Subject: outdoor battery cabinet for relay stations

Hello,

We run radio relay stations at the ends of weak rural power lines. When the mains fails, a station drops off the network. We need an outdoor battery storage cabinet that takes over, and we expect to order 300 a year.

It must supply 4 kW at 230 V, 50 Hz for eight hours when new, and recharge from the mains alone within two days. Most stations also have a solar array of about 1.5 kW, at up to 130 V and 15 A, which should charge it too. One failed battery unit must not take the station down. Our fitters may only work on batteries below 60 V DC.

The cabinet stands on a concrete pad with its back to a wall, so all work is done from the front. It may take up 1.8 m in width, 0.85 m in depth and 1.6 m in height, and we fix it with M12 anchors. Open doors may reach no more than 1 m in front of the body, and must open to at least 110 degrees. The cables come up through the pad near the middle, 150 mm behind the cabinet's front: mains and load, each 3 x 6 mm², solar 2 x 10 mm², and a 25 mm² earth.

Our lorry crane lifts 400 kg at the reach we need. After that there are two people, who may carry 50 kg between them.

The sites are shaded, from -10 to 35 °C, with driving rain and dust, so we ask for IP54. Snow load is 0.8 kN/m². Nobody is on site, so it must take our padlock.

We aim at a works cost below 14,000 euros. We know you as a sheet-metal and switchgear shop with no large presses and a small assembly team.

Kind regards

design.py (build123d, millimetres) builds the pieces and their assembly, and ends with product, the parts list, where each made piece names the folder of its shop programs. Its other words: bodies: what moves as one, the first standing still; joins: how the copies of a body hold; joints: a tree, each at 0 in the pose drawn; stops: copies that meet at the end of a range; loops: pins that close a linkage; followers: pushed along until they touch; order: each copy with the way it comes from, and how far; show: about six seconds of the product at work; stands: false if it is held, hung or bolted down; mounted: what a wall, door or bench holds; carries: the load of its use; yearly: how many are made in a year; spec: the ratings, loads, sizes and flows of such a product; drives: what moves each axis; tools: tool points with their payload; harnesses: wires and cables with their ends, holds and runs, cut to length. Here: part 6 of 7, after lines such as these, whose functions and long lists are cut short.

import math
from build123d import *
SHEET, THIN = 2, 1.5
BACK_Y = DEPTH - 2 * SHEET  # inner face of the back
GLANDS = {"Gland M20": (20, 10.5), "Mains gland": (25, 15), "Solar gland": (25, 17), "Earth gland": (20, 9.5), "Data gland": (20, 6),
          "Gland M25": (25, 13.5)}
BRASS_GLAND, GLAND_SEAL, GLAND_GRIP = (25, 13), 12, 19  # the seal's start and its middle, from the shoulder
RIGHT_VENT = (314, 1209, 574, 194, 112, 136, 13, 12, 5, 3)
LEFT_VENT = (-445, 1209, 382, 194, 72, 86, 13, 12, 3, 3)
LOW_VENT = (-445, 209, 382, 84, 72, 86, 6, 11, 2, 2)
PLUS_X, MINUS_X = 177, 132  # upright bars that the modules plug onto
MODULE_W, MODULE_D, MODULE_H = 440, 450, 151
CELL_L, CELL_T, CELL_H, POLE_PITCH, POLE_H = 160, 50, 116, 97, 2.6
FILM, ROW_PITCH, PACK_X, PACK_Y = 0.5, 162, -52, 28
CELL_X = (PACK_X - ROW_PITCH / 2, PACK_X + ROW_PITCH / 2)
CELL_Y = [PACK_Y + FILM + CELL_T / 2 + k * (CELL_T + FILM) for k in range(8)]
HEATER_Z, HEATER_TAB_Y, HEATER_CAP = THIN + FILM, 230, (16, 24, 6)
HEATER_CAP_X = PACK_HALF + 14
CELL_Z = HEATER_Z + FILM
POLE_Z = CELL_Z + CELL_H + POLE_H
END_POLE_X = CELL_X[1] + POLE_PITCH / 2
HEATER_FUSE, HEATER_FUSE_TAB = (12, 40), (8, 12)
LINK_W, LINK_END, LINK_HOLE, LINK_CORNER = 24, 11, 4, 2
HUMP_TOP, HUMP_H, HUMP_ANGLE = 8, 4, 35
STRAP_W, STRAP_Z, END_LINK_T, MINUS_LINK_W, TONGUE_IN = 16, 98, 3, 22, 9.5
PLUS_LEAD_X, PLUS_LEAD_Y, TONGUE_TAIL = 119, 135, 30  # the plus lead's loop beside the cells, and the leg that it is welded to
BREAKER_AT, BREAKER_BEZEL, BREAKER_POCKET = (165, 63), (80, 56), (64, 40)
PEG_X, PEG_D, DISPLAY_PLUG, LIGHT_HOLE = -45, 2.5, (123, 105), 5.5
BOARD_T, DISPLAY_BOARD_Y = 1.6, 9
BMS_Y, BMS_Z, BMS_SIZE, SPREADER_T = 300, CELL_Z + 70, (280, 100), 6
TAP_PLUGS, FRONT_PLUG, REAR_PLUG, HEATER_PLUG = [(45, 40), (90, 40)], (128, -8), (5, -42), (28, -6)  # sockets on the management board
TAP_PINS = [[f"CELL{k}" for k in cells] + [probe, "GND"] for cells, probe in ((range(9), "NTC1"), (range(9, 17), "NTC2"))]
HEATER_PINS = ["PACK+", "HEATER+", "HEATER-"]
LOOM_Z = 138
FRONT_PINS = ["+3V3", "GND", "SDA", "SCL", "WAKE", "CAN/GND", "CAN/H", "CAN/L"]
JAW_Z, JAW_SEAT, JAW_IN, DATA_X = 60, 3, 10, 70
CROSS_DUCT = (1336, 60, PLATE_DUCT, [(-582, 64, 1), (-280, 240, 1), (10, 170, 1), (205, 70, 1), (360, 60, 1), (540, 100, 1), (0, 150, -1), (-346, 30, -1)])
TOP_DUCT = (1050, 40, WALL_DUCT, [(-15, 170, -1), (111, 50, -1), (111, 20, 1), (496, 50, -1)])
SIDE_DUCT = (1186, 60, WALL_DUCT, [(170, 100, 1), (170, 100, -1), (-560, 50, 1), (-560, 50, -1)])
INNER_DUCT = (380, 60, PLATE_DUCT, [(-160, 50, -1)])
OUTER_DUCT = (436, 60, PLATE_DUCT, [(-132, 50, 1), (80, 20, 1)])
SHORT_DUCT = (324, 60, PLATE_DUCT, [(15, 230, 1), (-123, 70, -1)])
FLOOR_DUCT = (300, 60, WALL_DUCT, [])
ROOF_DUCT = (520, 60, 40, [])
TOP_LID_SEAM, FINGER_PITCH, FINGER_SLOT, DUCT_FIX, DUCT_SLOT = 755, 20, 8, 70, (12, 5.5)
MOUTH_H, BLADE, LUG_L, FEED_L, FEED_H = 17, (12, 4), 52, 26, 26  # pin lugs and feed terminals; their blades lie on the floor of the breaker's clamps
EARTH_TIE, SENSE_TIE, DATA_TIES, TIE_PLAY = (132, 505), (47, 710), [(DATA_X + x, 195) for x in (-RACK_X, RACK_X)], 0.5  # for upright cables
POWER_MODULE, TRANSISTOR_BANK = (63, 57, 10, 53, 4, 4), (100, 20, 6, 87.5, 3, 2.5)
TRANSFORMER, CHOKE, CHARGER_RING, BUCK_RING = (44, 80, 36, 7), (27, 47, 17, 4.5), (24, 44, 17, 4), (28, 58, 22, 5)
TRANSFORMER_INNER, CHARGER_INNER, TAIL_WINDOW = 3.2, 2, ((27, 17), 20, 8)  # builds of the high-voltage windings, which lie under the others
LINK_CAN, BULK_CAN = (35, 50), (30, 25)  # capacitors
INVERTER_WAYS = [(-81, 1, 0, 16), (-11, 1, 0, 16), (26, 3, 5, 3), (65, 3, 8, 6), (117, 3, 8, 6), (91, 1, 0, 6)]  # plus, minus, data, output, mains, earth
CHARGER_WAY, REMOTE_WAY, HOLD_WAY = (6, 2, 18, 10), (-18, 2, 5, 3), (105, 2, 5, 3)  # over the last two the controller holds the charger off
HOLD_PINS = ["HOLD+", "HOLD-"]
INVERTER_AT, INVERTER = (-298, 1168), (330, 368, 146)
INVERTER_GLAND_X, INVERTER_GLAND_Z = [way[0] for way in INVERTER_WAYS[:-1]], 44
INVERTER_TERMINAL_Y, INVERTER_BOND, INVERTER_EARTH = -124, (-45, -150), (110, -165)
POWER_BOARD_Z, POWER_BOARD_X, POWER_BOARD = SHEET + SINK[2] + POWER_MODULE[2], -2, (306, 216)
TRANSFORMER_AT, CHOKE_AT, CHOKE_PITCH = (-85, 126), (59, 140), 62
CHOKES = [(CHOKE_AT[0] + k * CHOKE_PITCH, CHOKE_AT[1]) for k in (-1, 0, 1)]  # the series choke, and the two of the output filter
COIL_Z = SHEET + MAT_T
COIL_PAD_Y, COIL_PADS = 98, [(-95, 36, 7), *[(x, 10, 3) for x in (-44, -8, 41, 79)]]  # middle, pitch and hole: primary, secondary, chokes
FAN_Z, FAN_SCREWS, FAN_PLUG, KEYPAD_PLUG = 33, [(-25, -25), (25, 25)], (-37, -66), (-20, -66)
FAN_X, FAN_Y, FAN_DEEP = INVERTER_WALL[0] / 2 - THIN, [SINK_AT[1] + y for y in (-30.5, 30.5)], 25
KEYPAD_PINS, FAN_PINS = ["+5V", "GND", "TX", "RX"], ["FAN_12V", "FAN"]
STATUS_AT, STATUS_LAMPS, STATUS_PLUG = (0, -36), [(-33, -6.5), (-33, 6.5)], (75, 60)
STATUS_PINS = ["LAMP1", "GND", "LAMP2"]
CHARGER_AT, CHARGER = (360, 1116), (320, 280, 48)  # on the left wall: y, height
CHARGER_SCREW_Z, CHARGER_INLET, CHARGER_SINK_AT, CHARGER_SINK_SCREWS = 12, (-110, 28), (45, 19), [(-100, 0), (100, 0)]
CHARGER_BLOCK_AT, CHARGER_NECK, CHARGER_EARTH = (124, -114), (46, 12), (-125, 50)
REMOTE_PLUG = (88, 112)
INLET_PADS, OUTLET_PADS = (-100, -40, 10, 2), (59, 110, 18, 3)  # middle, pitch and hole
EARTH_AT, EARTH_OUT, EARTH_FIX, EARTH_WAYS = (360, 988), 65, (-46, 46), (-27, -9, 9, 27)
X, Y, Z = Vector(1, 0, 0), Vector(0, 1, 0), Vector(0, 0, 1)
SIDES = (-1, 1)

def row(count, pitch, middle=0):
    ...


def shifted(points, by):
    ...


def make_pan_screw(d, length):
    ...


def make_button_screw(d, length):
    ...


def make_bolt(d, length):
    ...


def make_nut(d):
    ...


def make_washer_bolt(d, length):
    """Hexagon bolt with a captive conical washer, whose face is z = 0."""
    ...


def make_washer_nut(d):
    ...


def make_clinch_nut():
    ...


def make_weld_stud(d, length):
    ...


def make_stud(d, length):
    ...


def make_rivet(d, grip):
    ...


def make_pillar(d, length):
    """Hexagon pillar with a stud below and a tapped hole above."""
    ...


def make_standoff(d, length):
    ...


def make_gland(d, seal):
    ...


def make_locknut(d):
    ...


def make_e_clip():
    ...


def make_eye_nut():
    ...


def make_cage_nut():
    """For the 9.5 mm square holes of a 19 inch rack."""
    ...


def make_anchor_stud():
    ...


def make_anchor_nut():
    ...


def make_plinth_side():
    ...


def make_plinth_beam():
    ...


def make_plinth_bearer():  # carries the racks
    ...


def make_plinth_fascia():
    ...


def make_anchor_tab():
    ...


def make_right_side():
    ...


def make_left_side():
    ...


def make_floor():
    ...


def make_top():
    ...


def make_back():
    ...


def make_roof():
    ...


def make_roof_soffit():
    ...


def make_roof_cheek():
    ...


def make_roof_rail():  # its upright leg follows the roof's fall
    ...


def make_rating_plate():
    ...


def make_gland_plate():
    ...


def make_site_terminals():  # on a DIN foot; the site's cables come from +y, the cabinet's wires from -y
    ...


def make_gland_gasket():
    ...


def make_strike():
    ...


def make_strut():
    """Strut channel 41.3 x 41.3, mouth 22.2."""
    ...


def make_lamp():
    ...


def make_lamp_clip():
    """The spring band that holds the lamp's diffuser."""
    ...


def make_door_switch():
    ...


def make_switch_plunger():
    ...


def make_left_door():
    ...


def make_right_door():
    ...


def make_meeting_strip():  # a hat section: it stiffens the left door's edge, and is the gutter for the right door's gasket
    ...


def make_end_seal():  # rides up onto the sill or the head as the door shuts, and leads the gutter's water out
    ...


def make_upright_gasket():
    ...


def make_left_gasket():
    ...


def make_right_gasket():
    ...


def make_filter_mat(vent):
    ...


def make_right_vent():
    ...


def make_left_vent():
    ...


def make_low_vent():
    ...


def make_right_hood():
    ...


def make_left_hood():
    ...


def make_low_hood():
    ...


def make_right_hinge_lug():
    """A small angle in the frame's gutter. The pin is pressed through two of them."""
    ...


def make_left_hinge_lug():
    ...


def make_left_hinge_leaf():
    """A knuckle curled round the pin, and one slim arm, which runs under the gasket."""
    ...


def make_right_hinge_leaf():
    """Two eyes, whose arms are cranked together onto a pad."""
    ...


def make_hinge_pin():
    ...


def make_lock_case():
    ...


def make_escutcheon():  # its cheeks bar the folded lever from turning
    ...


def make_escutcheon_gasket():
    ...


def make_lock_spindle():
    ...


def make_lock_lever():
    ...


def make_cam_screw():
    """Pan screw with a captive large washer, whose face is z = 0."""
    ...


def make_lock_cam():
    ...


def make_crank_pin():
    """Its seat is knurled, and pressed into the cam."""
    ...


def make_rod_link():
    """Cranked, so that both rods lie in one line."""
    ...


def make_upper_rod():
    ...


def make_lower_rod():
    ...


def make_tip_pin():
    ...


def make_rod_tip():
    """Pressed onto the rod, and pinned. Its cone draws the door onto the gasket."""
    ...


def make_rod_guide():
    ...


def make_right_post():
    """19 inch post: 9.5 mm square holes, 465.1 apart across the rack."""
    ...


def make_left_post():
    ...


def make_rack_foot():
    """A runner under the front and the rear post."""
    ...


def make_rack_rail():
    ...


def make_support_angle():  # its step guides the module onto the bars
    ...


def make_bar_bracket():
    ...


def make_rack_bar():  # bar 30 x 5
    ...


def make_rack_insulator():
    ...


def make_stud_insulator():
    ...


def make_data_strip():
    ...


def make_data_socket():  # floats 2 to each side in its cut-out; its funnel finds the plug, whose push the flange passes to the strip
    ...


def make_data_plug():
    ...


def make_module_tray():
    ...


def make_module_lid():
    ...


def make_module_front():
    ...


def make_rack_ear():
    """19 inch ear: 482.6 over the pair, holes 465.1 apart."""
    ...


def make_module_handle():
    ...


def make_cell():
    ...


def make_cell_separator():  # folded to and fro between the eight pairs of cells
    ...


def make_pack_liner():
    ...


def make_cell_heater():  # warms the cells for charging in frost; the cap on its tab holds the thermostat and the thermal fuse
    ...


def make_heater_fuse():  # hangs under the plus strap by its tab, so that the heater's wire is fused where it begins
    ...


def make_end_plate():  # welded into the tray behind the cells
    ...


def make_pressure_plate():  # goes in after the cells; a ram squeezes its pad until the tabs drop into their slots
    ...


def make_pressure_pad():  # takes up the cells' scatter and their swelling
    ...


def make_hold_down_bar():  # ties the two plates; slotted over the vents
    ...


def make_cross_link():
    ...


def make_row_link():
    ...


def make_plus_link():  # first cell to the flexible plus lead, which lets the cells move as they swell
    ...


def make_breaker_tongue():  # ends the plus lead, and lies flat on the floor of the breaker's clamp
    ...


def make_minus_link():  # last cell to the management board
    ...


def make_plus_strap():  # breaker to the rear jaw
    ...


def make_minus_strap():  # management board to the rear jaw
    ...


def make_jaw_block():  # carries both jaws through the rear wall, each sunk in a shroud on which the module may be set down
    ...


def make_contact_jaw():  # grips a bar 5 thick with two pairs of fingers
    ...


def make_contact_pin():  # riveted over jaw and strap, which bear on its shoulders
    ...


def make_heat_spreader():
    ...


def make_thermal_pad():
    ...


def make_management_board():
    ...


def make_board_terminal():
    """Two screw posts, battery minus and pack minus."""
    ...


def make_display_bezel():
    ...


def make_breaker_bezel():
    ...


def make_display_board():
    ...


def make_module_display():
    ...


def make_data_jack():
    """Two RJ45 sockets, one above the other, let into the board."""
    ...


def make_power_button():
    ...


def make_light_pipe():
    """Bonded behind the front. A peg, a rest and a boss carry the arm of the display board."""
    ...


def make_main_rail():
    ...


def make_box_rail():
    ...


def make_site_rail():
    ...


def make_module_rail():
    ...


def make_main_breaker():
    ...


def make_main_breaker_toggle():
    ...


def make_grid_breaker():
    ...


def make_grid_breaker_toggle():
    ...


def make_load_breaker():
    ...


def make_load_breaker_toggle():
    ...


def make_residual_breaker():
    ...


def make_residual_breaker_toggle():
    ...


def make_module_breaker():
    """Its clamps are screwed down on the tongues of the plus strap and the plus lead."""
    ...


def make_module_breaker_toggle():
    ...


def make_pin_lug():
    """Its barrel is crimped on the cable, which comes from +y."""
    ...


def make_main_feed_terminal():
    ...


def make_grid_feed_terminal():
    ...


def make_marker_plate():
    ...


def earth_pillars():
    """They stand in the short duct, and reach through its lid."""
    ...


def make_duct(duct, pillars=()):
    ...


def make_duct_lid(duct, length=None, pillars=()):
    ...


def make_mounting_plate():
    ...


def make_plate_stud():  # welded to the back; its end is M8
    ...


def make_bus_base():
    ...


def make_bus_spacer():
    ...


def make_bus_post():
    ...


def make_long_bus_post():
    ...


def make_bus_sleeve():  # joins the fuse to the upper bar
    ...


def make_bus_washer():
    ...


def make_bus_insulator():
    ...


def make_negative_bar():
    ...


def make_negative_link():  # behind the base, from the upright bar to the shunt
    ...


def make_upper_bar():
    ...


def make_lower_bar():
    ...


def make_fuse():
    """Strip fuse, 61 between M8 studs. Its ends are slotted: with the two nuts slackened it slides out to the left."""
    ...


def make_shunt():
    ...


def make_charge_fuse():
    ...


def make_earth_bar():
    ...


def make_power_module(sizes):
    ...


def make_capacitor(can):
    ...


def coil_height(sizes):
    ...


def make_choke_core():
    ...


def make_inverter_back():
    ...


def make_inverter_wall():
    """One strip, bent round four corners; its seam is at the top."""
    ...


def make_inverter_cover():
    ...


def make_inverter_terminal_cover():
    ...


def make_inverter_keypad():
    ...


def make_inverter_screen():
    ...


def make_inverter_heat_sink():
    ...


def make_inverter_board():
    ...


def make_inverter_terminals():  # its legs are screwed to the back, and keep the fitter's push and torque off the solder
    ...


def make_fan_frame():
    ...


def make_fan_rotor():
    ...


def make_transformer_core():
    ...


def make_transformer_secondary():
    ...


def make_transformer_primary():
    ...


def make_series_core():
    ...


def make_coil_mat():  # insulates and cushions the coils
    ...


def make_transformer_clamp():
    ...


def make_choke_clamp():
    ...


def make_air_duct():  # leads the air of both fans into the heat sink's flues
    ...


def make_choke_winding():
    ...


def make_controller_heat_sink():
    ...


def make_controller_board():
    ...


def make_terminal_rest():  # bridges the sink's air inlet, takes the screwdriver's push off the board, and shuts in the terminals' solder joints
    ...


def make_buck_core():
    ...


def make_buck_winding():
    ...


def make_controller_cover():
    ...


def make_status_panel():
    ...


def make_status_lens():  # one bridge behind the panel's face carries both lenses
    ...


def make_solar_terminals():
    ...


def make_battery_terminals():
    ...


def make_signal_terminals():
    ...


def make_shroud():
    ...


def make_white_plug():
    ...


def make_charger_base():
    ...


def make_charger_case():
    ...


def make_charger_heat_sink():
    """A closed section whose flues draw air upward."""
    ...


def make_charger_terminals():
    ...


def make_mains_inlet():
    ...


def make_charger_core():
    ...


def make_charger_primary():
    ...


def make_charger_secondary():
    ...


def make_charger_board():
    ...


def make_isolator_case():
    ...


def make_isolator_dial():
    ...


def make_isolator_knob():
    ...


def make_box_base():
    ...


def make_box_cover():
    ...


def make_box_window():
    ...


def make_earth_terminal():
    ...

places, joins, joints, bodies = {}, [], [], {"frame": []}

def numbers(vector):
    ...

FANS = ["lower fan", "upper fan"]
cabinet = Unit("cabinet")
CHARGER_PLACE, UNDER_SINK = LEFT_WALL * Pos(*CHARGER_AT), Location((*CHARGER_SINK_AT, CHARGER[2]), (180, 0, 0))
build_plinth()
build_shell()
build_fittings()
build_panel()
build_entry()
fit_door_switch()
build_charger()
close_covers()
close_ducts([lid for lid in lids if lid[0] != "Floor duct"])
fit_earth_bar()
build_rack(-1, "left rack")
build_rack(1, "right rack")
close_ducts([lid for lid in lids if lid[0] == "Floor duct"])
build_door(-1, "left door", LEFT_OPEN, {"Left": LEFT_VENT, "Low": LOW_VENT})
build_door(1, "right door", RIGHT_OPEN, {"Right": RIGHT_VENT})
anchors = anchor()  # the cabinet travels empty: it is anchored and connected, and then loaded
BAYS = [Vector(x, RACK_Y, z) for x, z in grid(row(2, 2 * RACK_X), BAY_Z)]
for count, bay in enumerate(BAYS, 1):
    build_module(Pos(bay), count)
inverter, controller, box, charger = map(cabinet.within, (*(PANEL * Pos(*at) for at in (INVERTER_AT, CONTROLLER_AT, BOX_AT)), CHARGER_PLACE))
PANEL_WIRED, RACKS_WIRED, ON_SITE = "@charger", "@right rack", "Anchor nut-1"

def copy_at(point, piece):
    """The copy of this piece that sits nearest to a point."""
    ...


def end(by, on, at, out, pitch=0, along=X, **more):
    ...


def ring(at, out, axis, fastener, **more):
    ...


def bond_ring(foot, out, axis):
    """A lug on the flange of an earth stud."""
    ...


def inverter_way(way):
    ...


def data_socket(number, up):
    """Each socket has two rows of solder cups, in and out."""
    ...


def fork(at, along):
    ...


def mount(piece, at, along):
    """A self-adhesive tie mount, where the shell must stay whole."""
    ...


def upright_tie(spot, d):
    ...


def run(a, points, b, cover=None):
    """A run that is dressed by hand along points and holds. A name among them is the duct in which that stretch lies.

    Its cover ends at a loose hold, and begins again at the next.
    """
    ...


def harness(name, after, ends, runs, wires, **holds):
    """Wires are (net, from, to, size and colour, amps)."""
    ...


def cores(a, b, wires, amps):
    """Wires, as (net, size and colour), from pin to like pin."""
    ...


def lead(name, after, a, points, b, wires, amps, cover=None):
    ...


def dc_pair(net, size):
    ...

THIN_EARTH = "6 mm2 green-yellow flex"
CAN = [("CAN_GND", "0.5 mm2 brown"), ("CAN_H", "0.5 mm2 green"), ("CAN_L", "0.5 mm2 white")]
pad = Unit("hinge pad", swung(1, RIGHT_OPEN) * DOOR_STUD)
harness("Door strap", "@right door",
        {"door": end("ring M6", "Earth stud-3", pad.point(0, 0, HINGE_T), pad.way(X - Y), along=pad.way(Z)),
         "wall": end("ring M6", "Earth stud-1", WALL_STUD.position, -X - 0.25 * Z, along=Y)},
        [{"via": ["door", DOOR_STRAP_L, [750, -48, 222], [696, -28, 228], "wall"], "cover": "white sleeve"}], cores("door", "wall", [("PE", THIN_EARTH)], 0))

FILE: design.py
# Inside the power units

def on_board(board, ref, number=1):
    return {"board": f"{board} board-{number}", "ref": ref}


def inner_lead(unit, name, after, a, points, b, wires, amps, cover=None):
    lead(name, after, a, [unit.point(*p) for p in points], b, wires, amps, cover)


def signal_wires(nets):
    colours = "red black blue yellow orange brown green white".split()
    return [(net.replace("/", "_"), f"AWG26 {colour}") for net, colour in zip(nets, colours)]

def wire_inverter():
    after, point, up = "@inverter board", inverter.point, inverter.way(Z)
    (x, y), (high, low) = TRANSFORMER_AT, (COIL_Z + coil_height(sizes) for sizes in (TRANSFORMER, CHOKE))
    window = (*shifted(TAIL_WINDOW[:1], TRANSFORMER_AT)[0], high - TRANSFORMER[3] + TRANSFORMER_INNER)
    tails = [("Primary", "Transformer primary-1", (x, y + 28, high), "25 mm2 orange silicone", 105),
             ("Secondary", "Transformer secondary-1", window, "4 mm2 white silicone", 14)]
    tails += [(f"Choke {k}", coil, (x, y - 18, low), "4 mm2 white silicone", 22)
              for k, (coil, (x, y)) in enumerate(zip(("Series winding-1", "Choke winding-1", "Choke winding-2"), CHOKES), 1)]
    for (name, coil, start, wire, amps), (x, pitch, _) in zip(tails, COIL_PADS):
        arch = POWER_BOARD_Z + 12 + (start[1] - COIL_PAD_Y) / 2
        inner_lead(inverter, f"{name} tails", after, end("lead", coil, point(*start), up, pitch), [(*start[:2], arch), (x, COIL_PAD_Y, arch)],
                   end("solder", "Inverter board-1", point(x, COIL_PAD_Y, POWER_BOARD_Z + BOARD_T), up, pitch),
                   [(f"{name} {tail}".upper(), wire) for tail in "AB"], amps)
    x, z = FAN_X - 4.5, POWER_BOARD_Z + 42
    ends = {name: end("lead", f"Fan frame-{k}", point(x, y, FAN_Z + 30), up, 2, Z) for k, (name, y) in enumerate(zip(FANS, FAN_Y), 1)}
    runs = [run("board", [point(*FAN_PLUG, z), point(FAN_PLUG[0], -45, z)], "y", "sleeve"),
            *(run("y", [point(x, y, z)], name, "sleeve") for name, y in zip(FANS, FAN_Y))]
    wires = [(net, f"board.{3 * k + pin}", f"{name}.{pin}", size, 0.2)
             for k, name in enumerate(FANS) for pin, (net, size) in enumerate(signal_wires(FAN_PINS), 1)]
    harness("Fan leads", after, {"board": on_board("Inverter", "J1"), **ends}, runs, wires, y=fork(point(100, -45, z), X))
    inner_lead(inverter, "Keypad lead", after, on_board("Inverter", "J2"), [(*KEYPAD_PLUG, 122), (-90, -20, 120), (-90, 30, 114), (0, 30, 112)],
               end("JST PH 4", "Inverter keypad-1", point(0, 30, INVERTER[2] - 12), Y), signal_wires(KEYPAD_PINS), 0.2, "twisted")
    ends = {"plate": ring(point(*INVERTER_BOND, 0), X, -Y, "Pan screw M6x10"), "case": bond_ring(point(*INVERTER_EARTH, SHEET), -X, -Y),
            "board": inverter_way(5)}
    x, y = INVERTER_WAYS[5][0], INVERTER_BOND[1]
    harness("Inverter earth", "@inverter", ends,
            [run("plate", [], "y"), run("y", [], "case"), run("y", [point(x, y, z) for z in (10, INVERTER_GLAND_Z)], "board")],
            [("PE", "plate.1", f"{to}.1", THIN_EARTH, 0) for to in ("case", "board")], y=fork(point(20, y, 10), X))


def wire_charger():
    after, inside, high = "@charger board", charger.within(UNDER_SINK), POWER_MODULE[2] + BOARD_T
    (x, z), (_, h, top), down = CHARGER_INLET, CHARGER, inside.way(Z)
    ends = {"inlet": end("solder", "Mains inlet-1", charger.point(x, h / 2 - 8, z), -Z, 6, Y),
            "board": end("solder", "Charger board-1", inside.point(*INLET_PADS[:2], high), down, INLET_PADS[2], -Z),
            "case": bond_ring(charger.point(*CHARGER_EARTH, top - THIN), Z, down)}
    wires = [(net, f"1.5 mm2 {colour} flex") for net, colour in (("MAINS L", "brown"), ("MAINS N", "blue"), ("PE", "green-yellow"))]
    harness("Charger inlet", after, ends, [run("inlet", [], "y"), run("y", [inside.point(-140, INLET_PADS[1], 36), inside.point(*INLET_PADS[:2], 36)], "board"),
                                           run("y", [], "case")],
            cores("inlet", "board", wires, 6) + [("PE", "inlet.3", "case.1", wires[2][1], 0)], y=fork(charger.point(x, 105, z), -Z))
    u, v = CHARGER_BLOCK_AT[0] - CHARGER_SINK_AT[0], CHARGER_SINK_AT[1] - CHARGER_BLOCK_AT[1]
    inner_lead(inside, "Charger outlet", after, end("solder", "Charger board-1", inside.point(*OUTLET_PADS[:2], high), down, OUTLET_PADS[2], Y),
               [(*OUTLET_PADS[:2], 40), (u + CHARGER_WAY[0], v, 40)],
               end("solder", "Charger terminals-1", inside.point(u + CHARGER_WAY[0], v, 8), down, CHARGER_WAY[2], Y), dc_pair("CHARGE", 6), 20)
    inner_lead(inside, "Remote lead", after, on_board("Charger", "J3"), [(*REMOTE_PLUG, 30), (u + REMOTE_WAY[0], v, 24)],
               end("solder", "Charger terminals-1", inside.point(u + REMOTE_WAY[0], v, 8), down, REMOTE_WAY[2], Y), signal_wires(HOLD_PINS), 0.01)


wire_inverter()
wire_charger()
inner_lead(controller, "Status lead", "@controller board", on_board("Controller", "J1"), [(*STATUS_PLUG, 64), (100, 10, 64), (90, STATUS_AT[1], 67)],
           end("JST PH 3", "Status panel-1", controller.point(STATUS_AT[0] + 47, STATUS_AT[1], 67), X, along=Z), signal_wires(STATUS_PINS), 0.02, "twisted")


# Inside the modules, and between them

def cell_tap(number, k):
    """The link that lies k cells above the module's minus, the spot where its wire is welded, and the way in which that leaves."""
    y = CELL_Y[-1] - min(max(k - 1, 0), 14) * (CELL_T + FILM) / 2
    if k % 16 == 0:
        return f"{'Plus' if k else 'Minus'} link-{number}", Vector(END_POLE_X + 18, y, POLE_Z + END_LINK_T), -X
    piece, x, out = ("Cross link", PACK_X, -Y) if k % 2 else ("Row link", CELL_X[0] - POLE_PITCH / 2, X) if k % 4 else ("Row link", END_POLE_X, -X)
    spot = Vector(x, y, POLE_Z + HUMP_H + SHEET)
    return copy_at(BAYS[number - 1] + spot, piece), spot, out


def wire_module(bay, number):
    def socket(ref, board="Management"):
        return on_board(board, ref, number)

    def via(*points):
        return [numbers(bay + Vector(p)) for p in points]

    # The plus lead is welded ultrasonically to its link and its tongue on the bench. Its loop rolls as the front cell moves.
    high, low = POLE_Z + END_LINK_T, BREAKER_AT[1]
    lead(f"Plus lead {number}", f"Plus link-{number}", end("weld", f"Plus link-{number}", bay + (PLUS_LEAD_X, CELL_Y[0] + LINK_W / 2, high), Y),
         via(*((PLUS_LEAD_X, PLUS_LEAD_Y, z) for z in (high, low))),
         end("weld", f"Breaker tongue-{number}", bay + (PLUS_LEAD_X, CELL_Y[0] + MOUTH_H / 2 + TONGUE_TAIL, low), Y, along=Z),
         [("CELL16", "35 mm2 red silicone")], 100)

    # The loom lies between the hold-down bars, clear of the vents, and branches before each row of cells.
    after, lanes = f"@module front {number}", [y - (CELL_T + FILM) / 2 for y in CELL_Y]
    forks = {f"row {j}": fork(numbers(bay + (PACK_X, y, LOOM_Z)), Y) for j, y in enumerate(lanes)}
    forks["root"] = fork(numbers(bay + (140, 190, LOOM_Z)), -Y)
    ends, wires = {}, []
    runs = [run("root", via((140, 100, LOOM_Z), (100, 14, LOOM_Z + 2), (PACK_X + 12, 14, LOOM_Z + 2)), "row 0", "spiral")]
    runs += [run(f"row {j}", [], f"row {j + 1}", "spiral") for j in range(len(lanes) - 1)]
    for j, (pins, (u, v)) in enumerate(zip(TAP_PINS, TAP_PLUGS)):
        plug, probe, cell = f"J{j + 1}", pins[-2], 5 - 3 * j
        ends[plug] = socket(plug)
        runs.append(run(plug, via((175, BMS_Y - u, BMS_Z + v), (140, BMS_Y - u, LOOM_Z)), "root"))
        for pin, net in enumerate(pins[:-2], 1):
            k = int(net[4:])
            link, spot, out = cell_tap(number, k)
            ends[net] = end("weld", link, bay + spot, out + Z / 2, along=Z.cross(out))
            runs.append(run(f"row {max((15 - k) // 2 + (k % 2 == 0 < k), 0)}", via(Vector(spot.X, spot.Y, LOOM_Z) + 20 * out) * (k % 2 == 0), net))
            wires.append((net, f"{plug}.{pin}", f"{net}.1", "AWG24 " + {0: "black", 16: "red"}.get(k, "white"), 0.1))
        spot = bay + (PACK_X + 55, CELL_Y[cell] - 18, CELL_Z + CELL_H)
        ends[probe] = end("lead", copy_at(spot - CELL_H * Z, "Cell"), spot, Z, 1.5, Y)  # ends in a thermistor that is bonded to the cell's lid
        runs.append(run(f"row {cell}", [], probe))
        wires += [(net, f"{plug}.{len(pins) + pin - 2}", f"{probe}.{pin}", "AWG26 black", 0) for pin, net in enumerate(pins[-2:], 1)]
    harness(f"Cell loom {number}", after, ends, runs, wires, **forks)

    signals = signal_wires(FRONT_PINS)
    lead(f"Display lead {number}", after, socket("J3"), via((150, BMS_Y - FRONT_PLUG[0], BMS_Z + FRONT_PLUG[1]), (128, 100, DISPLAY_PLUG[1])),
         socket("J1", "Display"), signals, 0.1, "twisted")
    lead(f"Data lead {number}", after, socket("J4"), via((116, BMS_Y - REAR_PLUG[0], BMS_Z + REAR_PLUG[1]), (116, MODULE_D - 5, JAW_Z)),
         end("lead", f"Data plug-{number}", bay + (DATA_X + 10, MODULE_D - 5, JAW_Z), X, 2, Z), signals[-3:], 0.1, "twisted")
    y, z, cap = BMS_Y - HEATER_PLUG[0], BMS_Z + HEATER_PLUG[1], Vector(PACK_X + HEATER_CAP_X, HEATER_TAB_Y, HEATER_Z + HEATER_CAP[2])
    ends = {"board": socket("J5"),
            "fuse": end("lead", f"Heater fuse-{number}", bay + (PLUS_X, HEATER_TAB_Y, STRAP_Z - SHEET) - (X + Z) * HEATER_FUSE[0] / 2, -X, along=Y),
            "film": end("lead", f"Cell heater-{number}", bay + cap, Z, 4)}
    runs = [run("board", via((cap.X + 20, y, z)), "y"), run("y", via((cap.X, cap.Y, z - 15)), "film"), run("y", via((cap.X + 20, cap.Y, z + 10)), "fuse")]
    wires = [(net, f"board.{pin}", to, f"AWG20 {colour} silicone", 3.3)
             for pin, (net, to, colour) in enumerate(zip(HEATER_PINS, ("fuse.1", "film.1", "film.2"), ("red", "orange", "black")), 1)]
    harness(f"Heater lead {number}", after, ends, runs, wires, y=fork(numbers(bay + (cap.X + 20, y - 20, z)), -Y))


for count, bay in enumerate(BAYS, 1):
    wire_module(bay, count)
for upper, lower in ((4, 3), (3, 2), (2, 1), (6, 5), (7, 6), (8, 7)):
    a, b = data_socket(upper, -1), data_socket(lower, 1)
    lead(f"Data link {lower}-{upper}", RACKS_WIRED, a, [Vector(e["at"]) + 25 * Y for e in (a, b)], b, CAN, 0.1, "twisted")
drops = [[(x, 623, 228), upright_tie((x, z), 4), (x, 623, 160), (x, 641, 140), mount("Back", (s * 185, BACK_Y - 3, 150), X)]
         for s, (x, z) in zip(SIDES, DATA_TIES)]
lead("Data link 1-5", RACKS_WIRED, data_socket(1, -1), [*drops[0], "Floor duct-1", *((x, 641, 150) for x in row(2, FLOOR_DUCT[0])), *drops[1][::-1]],
     data_socket(5, -1), CAN, 0.1, "twisted")


def copies(name, shape):
    return [Part(shape.wrapped.Moved(place.wrapped)) for place in places[name]]


if __name__ == "__main__":
    assembly = Compound(children=[
        *copies("Plinth side", make_plinth_side()),  # Plinth side
        *copies("Plinth bearer", make_plinth_bearer()),  # Plinth bearer
        *copies("Plinth beam", make_plinth_beam()),  # Plinth beam
        *copies("Anchor tab", make_anchor_tab()),  # Anchor tab
        *copies("Floor", make_floor()),  # Floor
        *copies("Back", make_back()),  # Back
        *copies("Left side", make_left_side()),  # Left side
        *copies("Right side", make_right_side()),  # Right side
        *copies("Top", make_top()),  # Top
        *copies("Strike", make_strike()),  # Strike
        *copies("Plate stud", make_plate_stud()),  # Plate stud
        *copies("Stud M5x12", make_stud(5, 12)),  # Stud M5x12
        *copies("Stud M6x12", make_stud(6, 12)),  # Stud M6x12
        *copies("Stud M4x12", make_stud(4, 12)),  # Stud M4x12
        *copies("Clinch nut", make_clinch_nut()),  # Clinch nut
        *copies("Weld stud M6x12", make_weld_stud(6, 12)),  # Weld stud M6x12
        *copies("Washer nut M6", make_washer_nut(6)),  # Washer nut M6
        *copies("Bolt M8x12", make_bolt(8, 12)),  # Bolt M8x12
        *copies("Plinth fascia", make_plinth_fascia()),  # Plinth fascia
        *copies("Button screw M8x10", make_button_screw(8, 10)),  # Button screw M8x10
        *copies("Roof", make_roof()),  # Roof
        *copies("Roof soffit", make_roof_soffit()),  # Roof soffit
        *copies("Roof rail", make_roof_rail()),  # Roof rail
        *copies("Weld stud M8x12", make_weld_stud(8, 12)),  # Weld stud M8x12
        *copies("Roof cheek", make_roof_cheek()),  # Roof cheek
        *copies("Rating plate", make_rating_plate()),  # Rating plate
        *copies("Nut M8", make_nut(8)),  # Nut M8
        *copies("Eye nut", make_eye_nut()),  # Eye nut
        *copies("Gland plate", make_gland_plate()),  # Gland plate
        *copies("Gland gasket", make_gland_gasket()),  # Gland gasket
        *copies("Site rail", make_site_rail()),  # Site rail
        *copies("Site terminals", make_site_terminals()),  # Site terminals
        *copies("Mains gland", make_gland(*GLANDS["Mains gland"])),  # Mains gland
        *copies("Gland M25", make_gland(*GLANDS["Gland M25"])),  # Gland M25
        *copies("Locknut M25", make_locknut(25)),  # Locknut M25
        *copies("Pan screw M5x8", make_pan_screw(5, 8)),  # Pan screw M5x8
        *copies("Top duct", make_duct(TOP_DUCT)),  # Top duct
        *copies("Nut M5", make_nut(5)),  # Nut M5
        *copies("Floor duct", make_duct(FLOOR_DUCT)),  # Floor duct
        *copies("Side duct", make_duct(SIDE_DUCT)),  # Side duct
        *copies("Roof duct", make_duct(ROOF_DUCT)),  # Roof duct
        *copies("Strut", make_strut()),  # Strut
        *copies("Nut M6", make_nut(6)),  # Nut M6
        *copies("Lamp", make_lamp()),  # Lamp
        *copies("Lamp clip", make_lamp_clip()),  # Lamp clip
        *copies("Mounting plate", make_mounting_plate()),  # Mounting plate
        *copies("Main rail", make_main_rail()),  # Main rail
        *copies("Main breaker", make_main_breaker()),  # Main breaker
        *copies("Main breaker toggle", make_main_breaker_toggle()),  # Main breaker toggle
        *copies("Grid breaker", make_grid_breaker()),  # Grid breaker
        *copies("Grid breaker toggle", make_grid_breaker_toggle()),  # Grid breaker toggle
        *copies("Pin lug", make_pin_lug()),  # Pin lug
        *copies("Grid feed terminal", make_grid_feed_terminal()),  # Grid feed terminal
        *copies("Main feed terminal", make_main_feed_terminal()),  # Main feed terminal
        *copies("Marker plate", make_marker_plate()),  # Marker plate
        *copies("Isolator case", make_isolator_case()),  # Isolator case
        *copies("Isolator knob", make_isolator_knob()),  # Isolator knob
        *copies("Isolator dial", make_isolator_dial()),  # Isolator dial
        *copies("Pan screw M4x10", make_pan_screw(4, 10)),  # Pan screw M4x10
        *copies("Brass gland", make_gland(*BRASS_GLAND)),  # Brass gland
        *copies("Box base", make_box_base()),  # Box base
        *copies("Box rail", make_box_rail()),  # Box rail
        *copies("Earth terminal", make_earth_terminal()),  # Earth terminal
        *copies("Residual breaker", make_residual_breaker()),  # Residual breaker
        *copies("Residual breaker toggle", make_residual_breaker_toggle()),  # Residual breaker toggle
        *copies("Load breaker", make_load_breaker()),  # Load breaker
        *copies("Load breaker toggle", make_load_breaker_toggle()),  # Load breaker toggle
        *copies("Gland M20", make_gland(*GLANDS["Gland M20"])),  # Gland M20
        *copies("Solar gland", make_gland(*GLANDS["Solar gland"])),  # Solar gland
        *copies("Earth gland", make_gland(*GLANDS["Earth gland"])),  # Earth gland
        *copies("Data gland", make_gland(*GLANDS["Data gland"])),  # Data gland
        *copies("Bus base", make_bus_base()),  # Bus base
        *copies("Bus post", make_bus_post()),  # Bus post
        *copies("Long bus post", make_long_bus_post()),  # Long bus post
        *copies("Negative link", make_negative_link()),  # Negative link
        *copies("Washer nut M8", make_washer_nut(8)),  # Washer nut M8
        *copies("Bus insulator", make_bus_insulator()),  # Bus insulator
        *copies("Washer bolt M6x20", make_washer_bolt(6, 20)),  # Washer bolt M6x20
        *copies("Negative bar", make_negative_bar()),  # Negative bar
        *copies("Fuse", make_fuse()),  # Fuse
        *copies("Shunt", make_shunt()),  # Shunt
        *copies("Charge fuse", make_charge_fuse()),  # Charge fuse
        *copies("Bus washer", make_bus_washer()),  # Bus washer
        *copies("Bus sleeve", make_bus_sleeve()),  # Bus sleeve
        *copies("Upper bar", make_upper_bar()),  # Upper bar
        *copies("Lower bar", make_lower_bar()),  # Lower bar
        *copies("Washer bolt M8x16", make_washer_bolt(8, 16)),  # Washer bolt M8x16
        *copies("Bus spacer", make_bus_spacer()),  # Bus spacer
        *copies("Pan screw M6x40", make_pan_screw(6, 40)),  # Pan screw M6x40
        *copies("Inverter back", make_inverter_back()),  # Inverter back
        *copies("Inverter wall", make_inverter_wall()),  # Inverter wall
        *copies("Standoff M3x10", make_standoff(3, 10)),  # Standoff M3x10
        *copies("Pillar M3x60", make_pillar(3, 60)),  # Pillar M3x60
        *copies("Fan frame", make_fan_frame()),  # Fan frame
        *copies("Fan rotor", make_fan_rotor()),  # Fan rotor
        *copies("Inverter heat sink", make_inverter_heat_sink()),  # Inverter heat sink
        *copies("Pan screw M4x6", make_pan_screw(4, 6)),  # Pan screw M4x6
        *copies("Choke core", make_choke_core()),  # Choke core
        *copies("Choke winding", make_choke_winding()),  # Choke winding
        *copies("Pillar M3x10", make_pillar(3, 10)),  # Pillar M3x10
        *copies("Inverter board", make_inverter_board()),  # Inverter board
        *copies("Battery bridge", make_power_module(POWER_MODULE)),  # Battery bridge
        *copies("Power module", make_power_module(POWER_MODULE)),  # Power module
        *copies("Link capacitor", make_capacitor(LINK_CAN)),  # Link capacitor
        *copies("Inverter terminals", make_inverter_terminals()),  # Inverter terminals
        *copies("Transformer core", make_transformer_core()),  # Transformer core
        *copies("Transformer secondary", make_transformer_secondary()),  # Transformer secondary
        *copies("Transformer primary", make_transformer_primary()),  # Transformer primary
        *copies("Series core", make_series_core()),  # Series core
        *copies("Series winding", make_choke_winding()),  # Series winding
        *copies("Coil mat", make_coil_mat()),  # Coil mat
        *copies("Transformer clamp", make_transformer_clamp()),  # Transformer clamp
        *copies("Choke clamp", make_choke_clamp()),  # Choke clamp
        *copies("Button screw M5x40", make_button_screw(5, 40)),  # Button screw M5x40
        *copies("Bolt M8x70", make_bolt(8, 70)),  # Bolt M8x70
        *copies("Button screw M5x10", make_button_screw(5, 10)),  # Button screw M5x10
        *copies("Air duct", make_air_duct()),  # Air duct
        *copies("Pan screw M3x6", make_pan_screw(3, 6)),  # Pan screw M3x6
        *copies("Locknut M20", make_locknut(20)),  # Locknut M20
        *copies("Pan screw M6x10", make_pan_screw(6, 10)),  # Pan screw M6x10
        *copies("Inverter cover", make_inverter_cover()),  # Inverter cover
        *copies("Inverter keypad", make_inverter_keypad()),  # Inverter keypad
        *copies("Inverter screen", make_inverter_screen()),  # Inverter screen
        *copies("Controller heat sink", make_controller_heat_sink()),  # Controller heat sink
        *copies("Pillar M3x6", make_pillar(3, 6)),  # Pillar M3x6
        *copies("Controller board", make_controller_board()),  # Controller board
        *copies("Transistor bank", make_power_module(TRANSISTOR_BANK)),  # Transistor bank
        *copies("Terminal rest", make_terminal_rest()),  # Terminal rest
        *copies("Buck core", make_buck_core()),  # Buck core
        *copies("Buck winding", make_buck_winding()),  # Buck winding
        *copies("Earth stud", make_stud(6, 16)),  # Earth stud
        *copies("Solar terminals", make_solar_terminals()),  # Solar terminals
        *copies("Battery terminals", make_battery_terminals()),  # Battery terminals
        *copies("Signal terminals", make_signal_terminals()),  # Signal terminals
        *copies("Pillar M3x35", make_pillar(3, 35)),  # Pillar M3x35
        *copies("Controller cover", make_controller_cover()),  # Controller cover
        *copies("Status panel", make_status_panel()),  # Status panel
        *copies("Status lens", make_status_lens()),  # Status lens
        *copies("Red plug", make_shroud()),  # Red plug
        *copies("Black plug", make_shroud()),  # Black plug
        *copies("White plug", make_white_plug()),  # White plug
        *copies("Cross duct", make_duct(CROSS_DUCT)),  # Cross duct
        *copies("Inner duct", make_duct(INNER_DUCT)),  # Inner duct
        *copies("Outer duct", make_duct(OUTER_DUCT)),  # Outer duct
        *copies("Short duct", make_duct(SHORT_DUCT, earth_pillars())),  # Short duct
        *copies("Door switch", make_door_switch()),  # Door switch
        *copies("Switch plunger", make_switch_plunger()),  # Switch plunger
        *copies("Nut M4", make_nut(4)),  # Nut M4
        *copies("Charger base", make_charger_base()),  # Charger base
        *copies("Charger board", make_charger_board()),  # Charger board
        *copies("Charger module", make_power_module(POWER_MODULE)),  # Charger module
        *copies("Bulk capacitor", make_capacitor(BULK_CAN)),  # Bulk capacitor
        *copies("Boost winding", make_choke_winding()),  # Boost winding
        *copies("Charger core", make_charger_core()),  # Charger core
        *copies("Charger primary", make_charger_primary()),  # Charger primary
        *copies("Charger secondary", make_charger_secondary()),  # Charger secondary
        *copies("Charger case", make_charger_case()),  # Charger case
        *copies("Charger heat sink", make_charger_heat_sink()),  # Charger heat sink
        *copies("Charger terminals", make_charger_terminals()),  # Charger terminals
        *copies("Mains inlet", make_mains_inlet()),  # Mains inlet
        *copies("Inverter terminal cover", make_inverter_terminal_cover()),  # Inverter terminal cover
        *copies("Box cover", make_box_cover()),  # Box cover
        *copies("Box window", make_box_window()),  # Box window
        *copies("Pan screw M4x30", make_pan_screw(4, 30)),  # Pan screw M4x30
        *copies("Top duct lid", make_duct_lid(TOP_DUCT, TOP_LID_SEAM)),  # Top duct lid
        *copies("Top duct end lid", make_duct_lid(TOP_DUCT, TOP_DUCT[0] - TOP_LID_SEAM - 2)),  # Top duct end lid
        *copies("Side duct lid", make_duct_lid(SIDE_DUCT)),  # Side duct lid
        *copies("Roof duct lid", make_duct_lid(ROOF_DUCT)),  # Roof duct lid
        *copies("Cross duct lid", make_duct_lid(CROSS_DUCT)),  # Cross duct lid
        *copies("Inner duct lid", make_duct_lid(INNER_DUCT)),  # Inner duct lid
        *copies("Outer duct lid", make_duct_lid(OUTER_DUCT)),  # Outer duct lid
        *copies("Short duct lid", make_duct_lid(SHORT_DUCT, pillars=earth_pillars())),  # Short duct lid
        *copies("Pillar M5x65", make_pillar(5, EARTH_OUT)),  # Pillar M5x65
        *copies("Earth bar", make_earth_bar()),  # Earth bar
        *copies("Pan screw M5x12", make_pan_screw(5, 12)),  # Pan screw M5x12
        *copies("Rack foot", make_rack_foot()),  # Rack foot
        *copies("Left post", make_left_post()),  # Left post
        *copies("Right post", make_right_post()),  # Right post
        *copies("Rack rail", make_rack_rail()),  # Rack rail
        *copies("Support angle", make_support_angle()),  # Support angle
        *copies("Data strip", make_data_strip()),  # Data strip
        *copies("Bar bracket", make_bar_bracket()),  # Bar bracket
        *copies("Data socket", make_data_socket()),  # Data socket
        *copies("Rack insulator", make_rack_insulator()),  # Rack insulator
        *copies("Stud insulator", make_stud_insulator()),  # Stud insulator
        *copies("Rail rivet", make_rivet(4, 4)),  # Rail rivet
        *copies("Rack bar", make_rack_bar()),  # Rack bar
        *copies("Lug stud", make_stud(8, 20)),  # Lug stud
        *copies("Bolt M8x16", make_bolt(8, 16)),  # Bolt M8x16
        *copies("Floor duct lid", make_duct_lid(FLOOR_DUCT)),  # Floor duct lid
        *copies("Anchor stud", make_anchor_stud()),  # Anchor stud
        *copies("Anchor nut", make_anchor_nut()),  # Anchor nut
        *copies("Left door", make_left_door()),  # Left door
        *copies("Meeting strip", make_meeting_strip()),  # Meeting strip
        *copies("End seal", make_end_seal()),  # End seal
        *copies("Left vent", make_left_vent()),  # Left vent
        *copies("Low vent", make_low_vent()),  # Low vent
        *copies("Upright gasket", make_upright_gasket()),  # Upright gasket
        *copies("Left gasket", make_left_gasket()),  # Left gasket
        *copies("Left hinge leaf", make_left_hinge_leaf()),  # Left hinge leaf
        *copies("Left hinge lug", make_left_hinge_lug()),  # Left hinge lug
        *copies("Right hinge leaf", make_right_hinge_leaf()),  # Right hinge leaf
        *copies("Right hinge lug", make_right_hinge_lug()),  # Right hinge lug
        *copies("Left hood", make_left_hood()),  # Left hood
        *copies("Left filter mat", make_filter_mat(LEFT_VENT)),  # Left filter mat
        *copies("Low hood", make_low_hood()),  # Low hood
        *copies("Low filter mat", make_filter_mat(LOW_VENT)),  # Low filter mat
        *copies("Right hood", make_right_hood()),  # Right hood
        *copies("Right filter mat", make_filter_mat(RIGHT_VENT)),  # Right filter mat
        *copies("Hinge pin", make_hinge_pin()),  # Hinge pin
        *copies("E-clip", make_e_clip()),  # E-clip
        *copies("Right door", make_right_door()),  # Right door
        *copies("Escutcheon", make_escutcheon()),  # Escutcheon
        *copies("Escutcheon gasket", make_escutcheon_gasket()),  # Escutcheon gasket
        *copies("Lock case", make_lock_case()),  # Lock case
        *copies("Lock spindle", make_lock_spindle()),  # Lock spindle
        *copies("Lock lever", make_lock_lever()),  # Lock lever
        *copies("Lock cam", make_lock_cam()),  # Lock cam

        *copies("Crank pin", make_crank_pin()),  # Crank pin
        *copies("Cam screw", make_cam_screw()),  # Cam screw
        *copies("Rod link", make_rod_link()),  # Rod link
        *copies("Upper rod", make_upper_rod()),  # Upper rod
        *copies("Rod guide", make_rod_guide()),  # Rod guide
        *copies("Rod tip", make_rod_tip()),  # Rod tip
        *copies("Tip pin", make_tip_pin()),  # Tip pin
        *copies("Lower rod", make_lower_rod()),  # Lower rod
        *copies("Right vent", make_right_vent()),  # Right vent
        *copies("Right gasket", make_right_gasket()),  # Right gasket
        *copies("Module tray", make_module_tray()),  # Module tray
        *copies("End plate", make_end_plate()),  # End plate
        *copies("Module rail", make_module_rail()),  # Module rail
        *copies("Data plug", make_data_plug()),  # Data plug
        *copies("Heat spreader", make_heat_spreader()),  # Heat spreader
        *copies("Thermal pad", make_thermal_pad()),  # Thermal pad
        *copies("Management board", make_management_board()),  # Management board
        *copies("Board terminal", make_board_terminal()),  # Board terminal
        *copies("Pan screw M3x10", make_pan_screw(3, 10)),  # Pan screw M3x10
        *copies("Pack liner", make_pack_liner()),  # Pack liner
        *copies("Cell heater", make_cell_heater()),  # Cell heater
        *copies("Cell", make_cell()),  # Cell
        *copies("Cell separator", make_cell_separator()),  # Cell separator
        *copies("Cross link", make_cross_link()),  # Cross link
        *copies("Row link", make_row_link()),  # Row link
        *copies("Minus link", make_minus_link()),  # Minus link
        *copies("Plus link", make_plus_link()),  # Plus link
        *copies("Breaker tongue", make_breaker_tongue()),  # Breaker tongue
        *copies("Module breaker", make_module_breaker()),  # Module breaker
        *copies("Module breaker toggle", make_module_breaker_toggle()),  # Module breaker toggle
        *copies("Plus strap", make_plus_strap()),  # Plus strap
        *copies("Hold-down bar", make_hold_down_bar()),  # Hold-down bar
        *copies("Pressure plate", make_pressure_plate()),  # Pressure plate
        *copies("Pressure pad", make_pressure_pad()),  # Pressure pad
        *copies("Button screw M3x8", make_button_screw(3, 8)),  # Button screw M3x8
        *copies("Heater fuse", make_heater_fuse()),  # Heater fuse
        *copies("Minus strap", make_minus_strap()),  # Minus strap
        *copies("Washer bolt M6x12", make_washer_bolt(6, 12)),  # Washer bolt M6x12
        *copies("Jaw block", make_jaw_block()),  # Jaw block
        *copies("Contact pin", make_contact_pin()),  # Contact pin
        *copies("Contact jaw", make_contact_jaw()),  # Contact jaw
        *copies("Module front", make_module_front()),  # Module front
        *copies("Display bezel", make_display_bezel()),  # Display bezel
        *copies("Breaker bezel", make_breaker_bezel()),  # Breaker bezel
        *copies("Light pipe", make_light_pipe()),  # Light pipe
        *copies("Display board", make_display_board()),  # Display board
        *copies("Module display", make_module_display()),  # Module display
        *copies("Data jack", make_data_jack()),  # Data jack
        *copies("Power button", make_power_button()),  # Power button
        *copies("Tapping screw 2.9x9.5", make_pan_screw(2.9, 9.5)),  # Tapping screw 2.9x9.5
        *copies("Tapping screw 2.9x8", make_pan_screw(2.9, 8)),  # Tapping screw 2.9x8
        *copies("Rack ear", make_rack_ear()),  # Rack ear
        *copies("Module handle", make_module_handle()),  # Module handle
        *copies("Button screw M4x8", make_button_screw(4, 8)),  # Button screw M4x8
        *copies("Module lid", make_module_lid()),  # Module lid
        *copies("Cage nut", make_cage_nut()),  # Cage nut
        *copies("Pan screw M6x12", make_pan_screw(6, 12)),  # Pan screw M6x12
    ])

BREAKERS = [joint["name"] for joint in joints if "breaker" in joint["name"]]
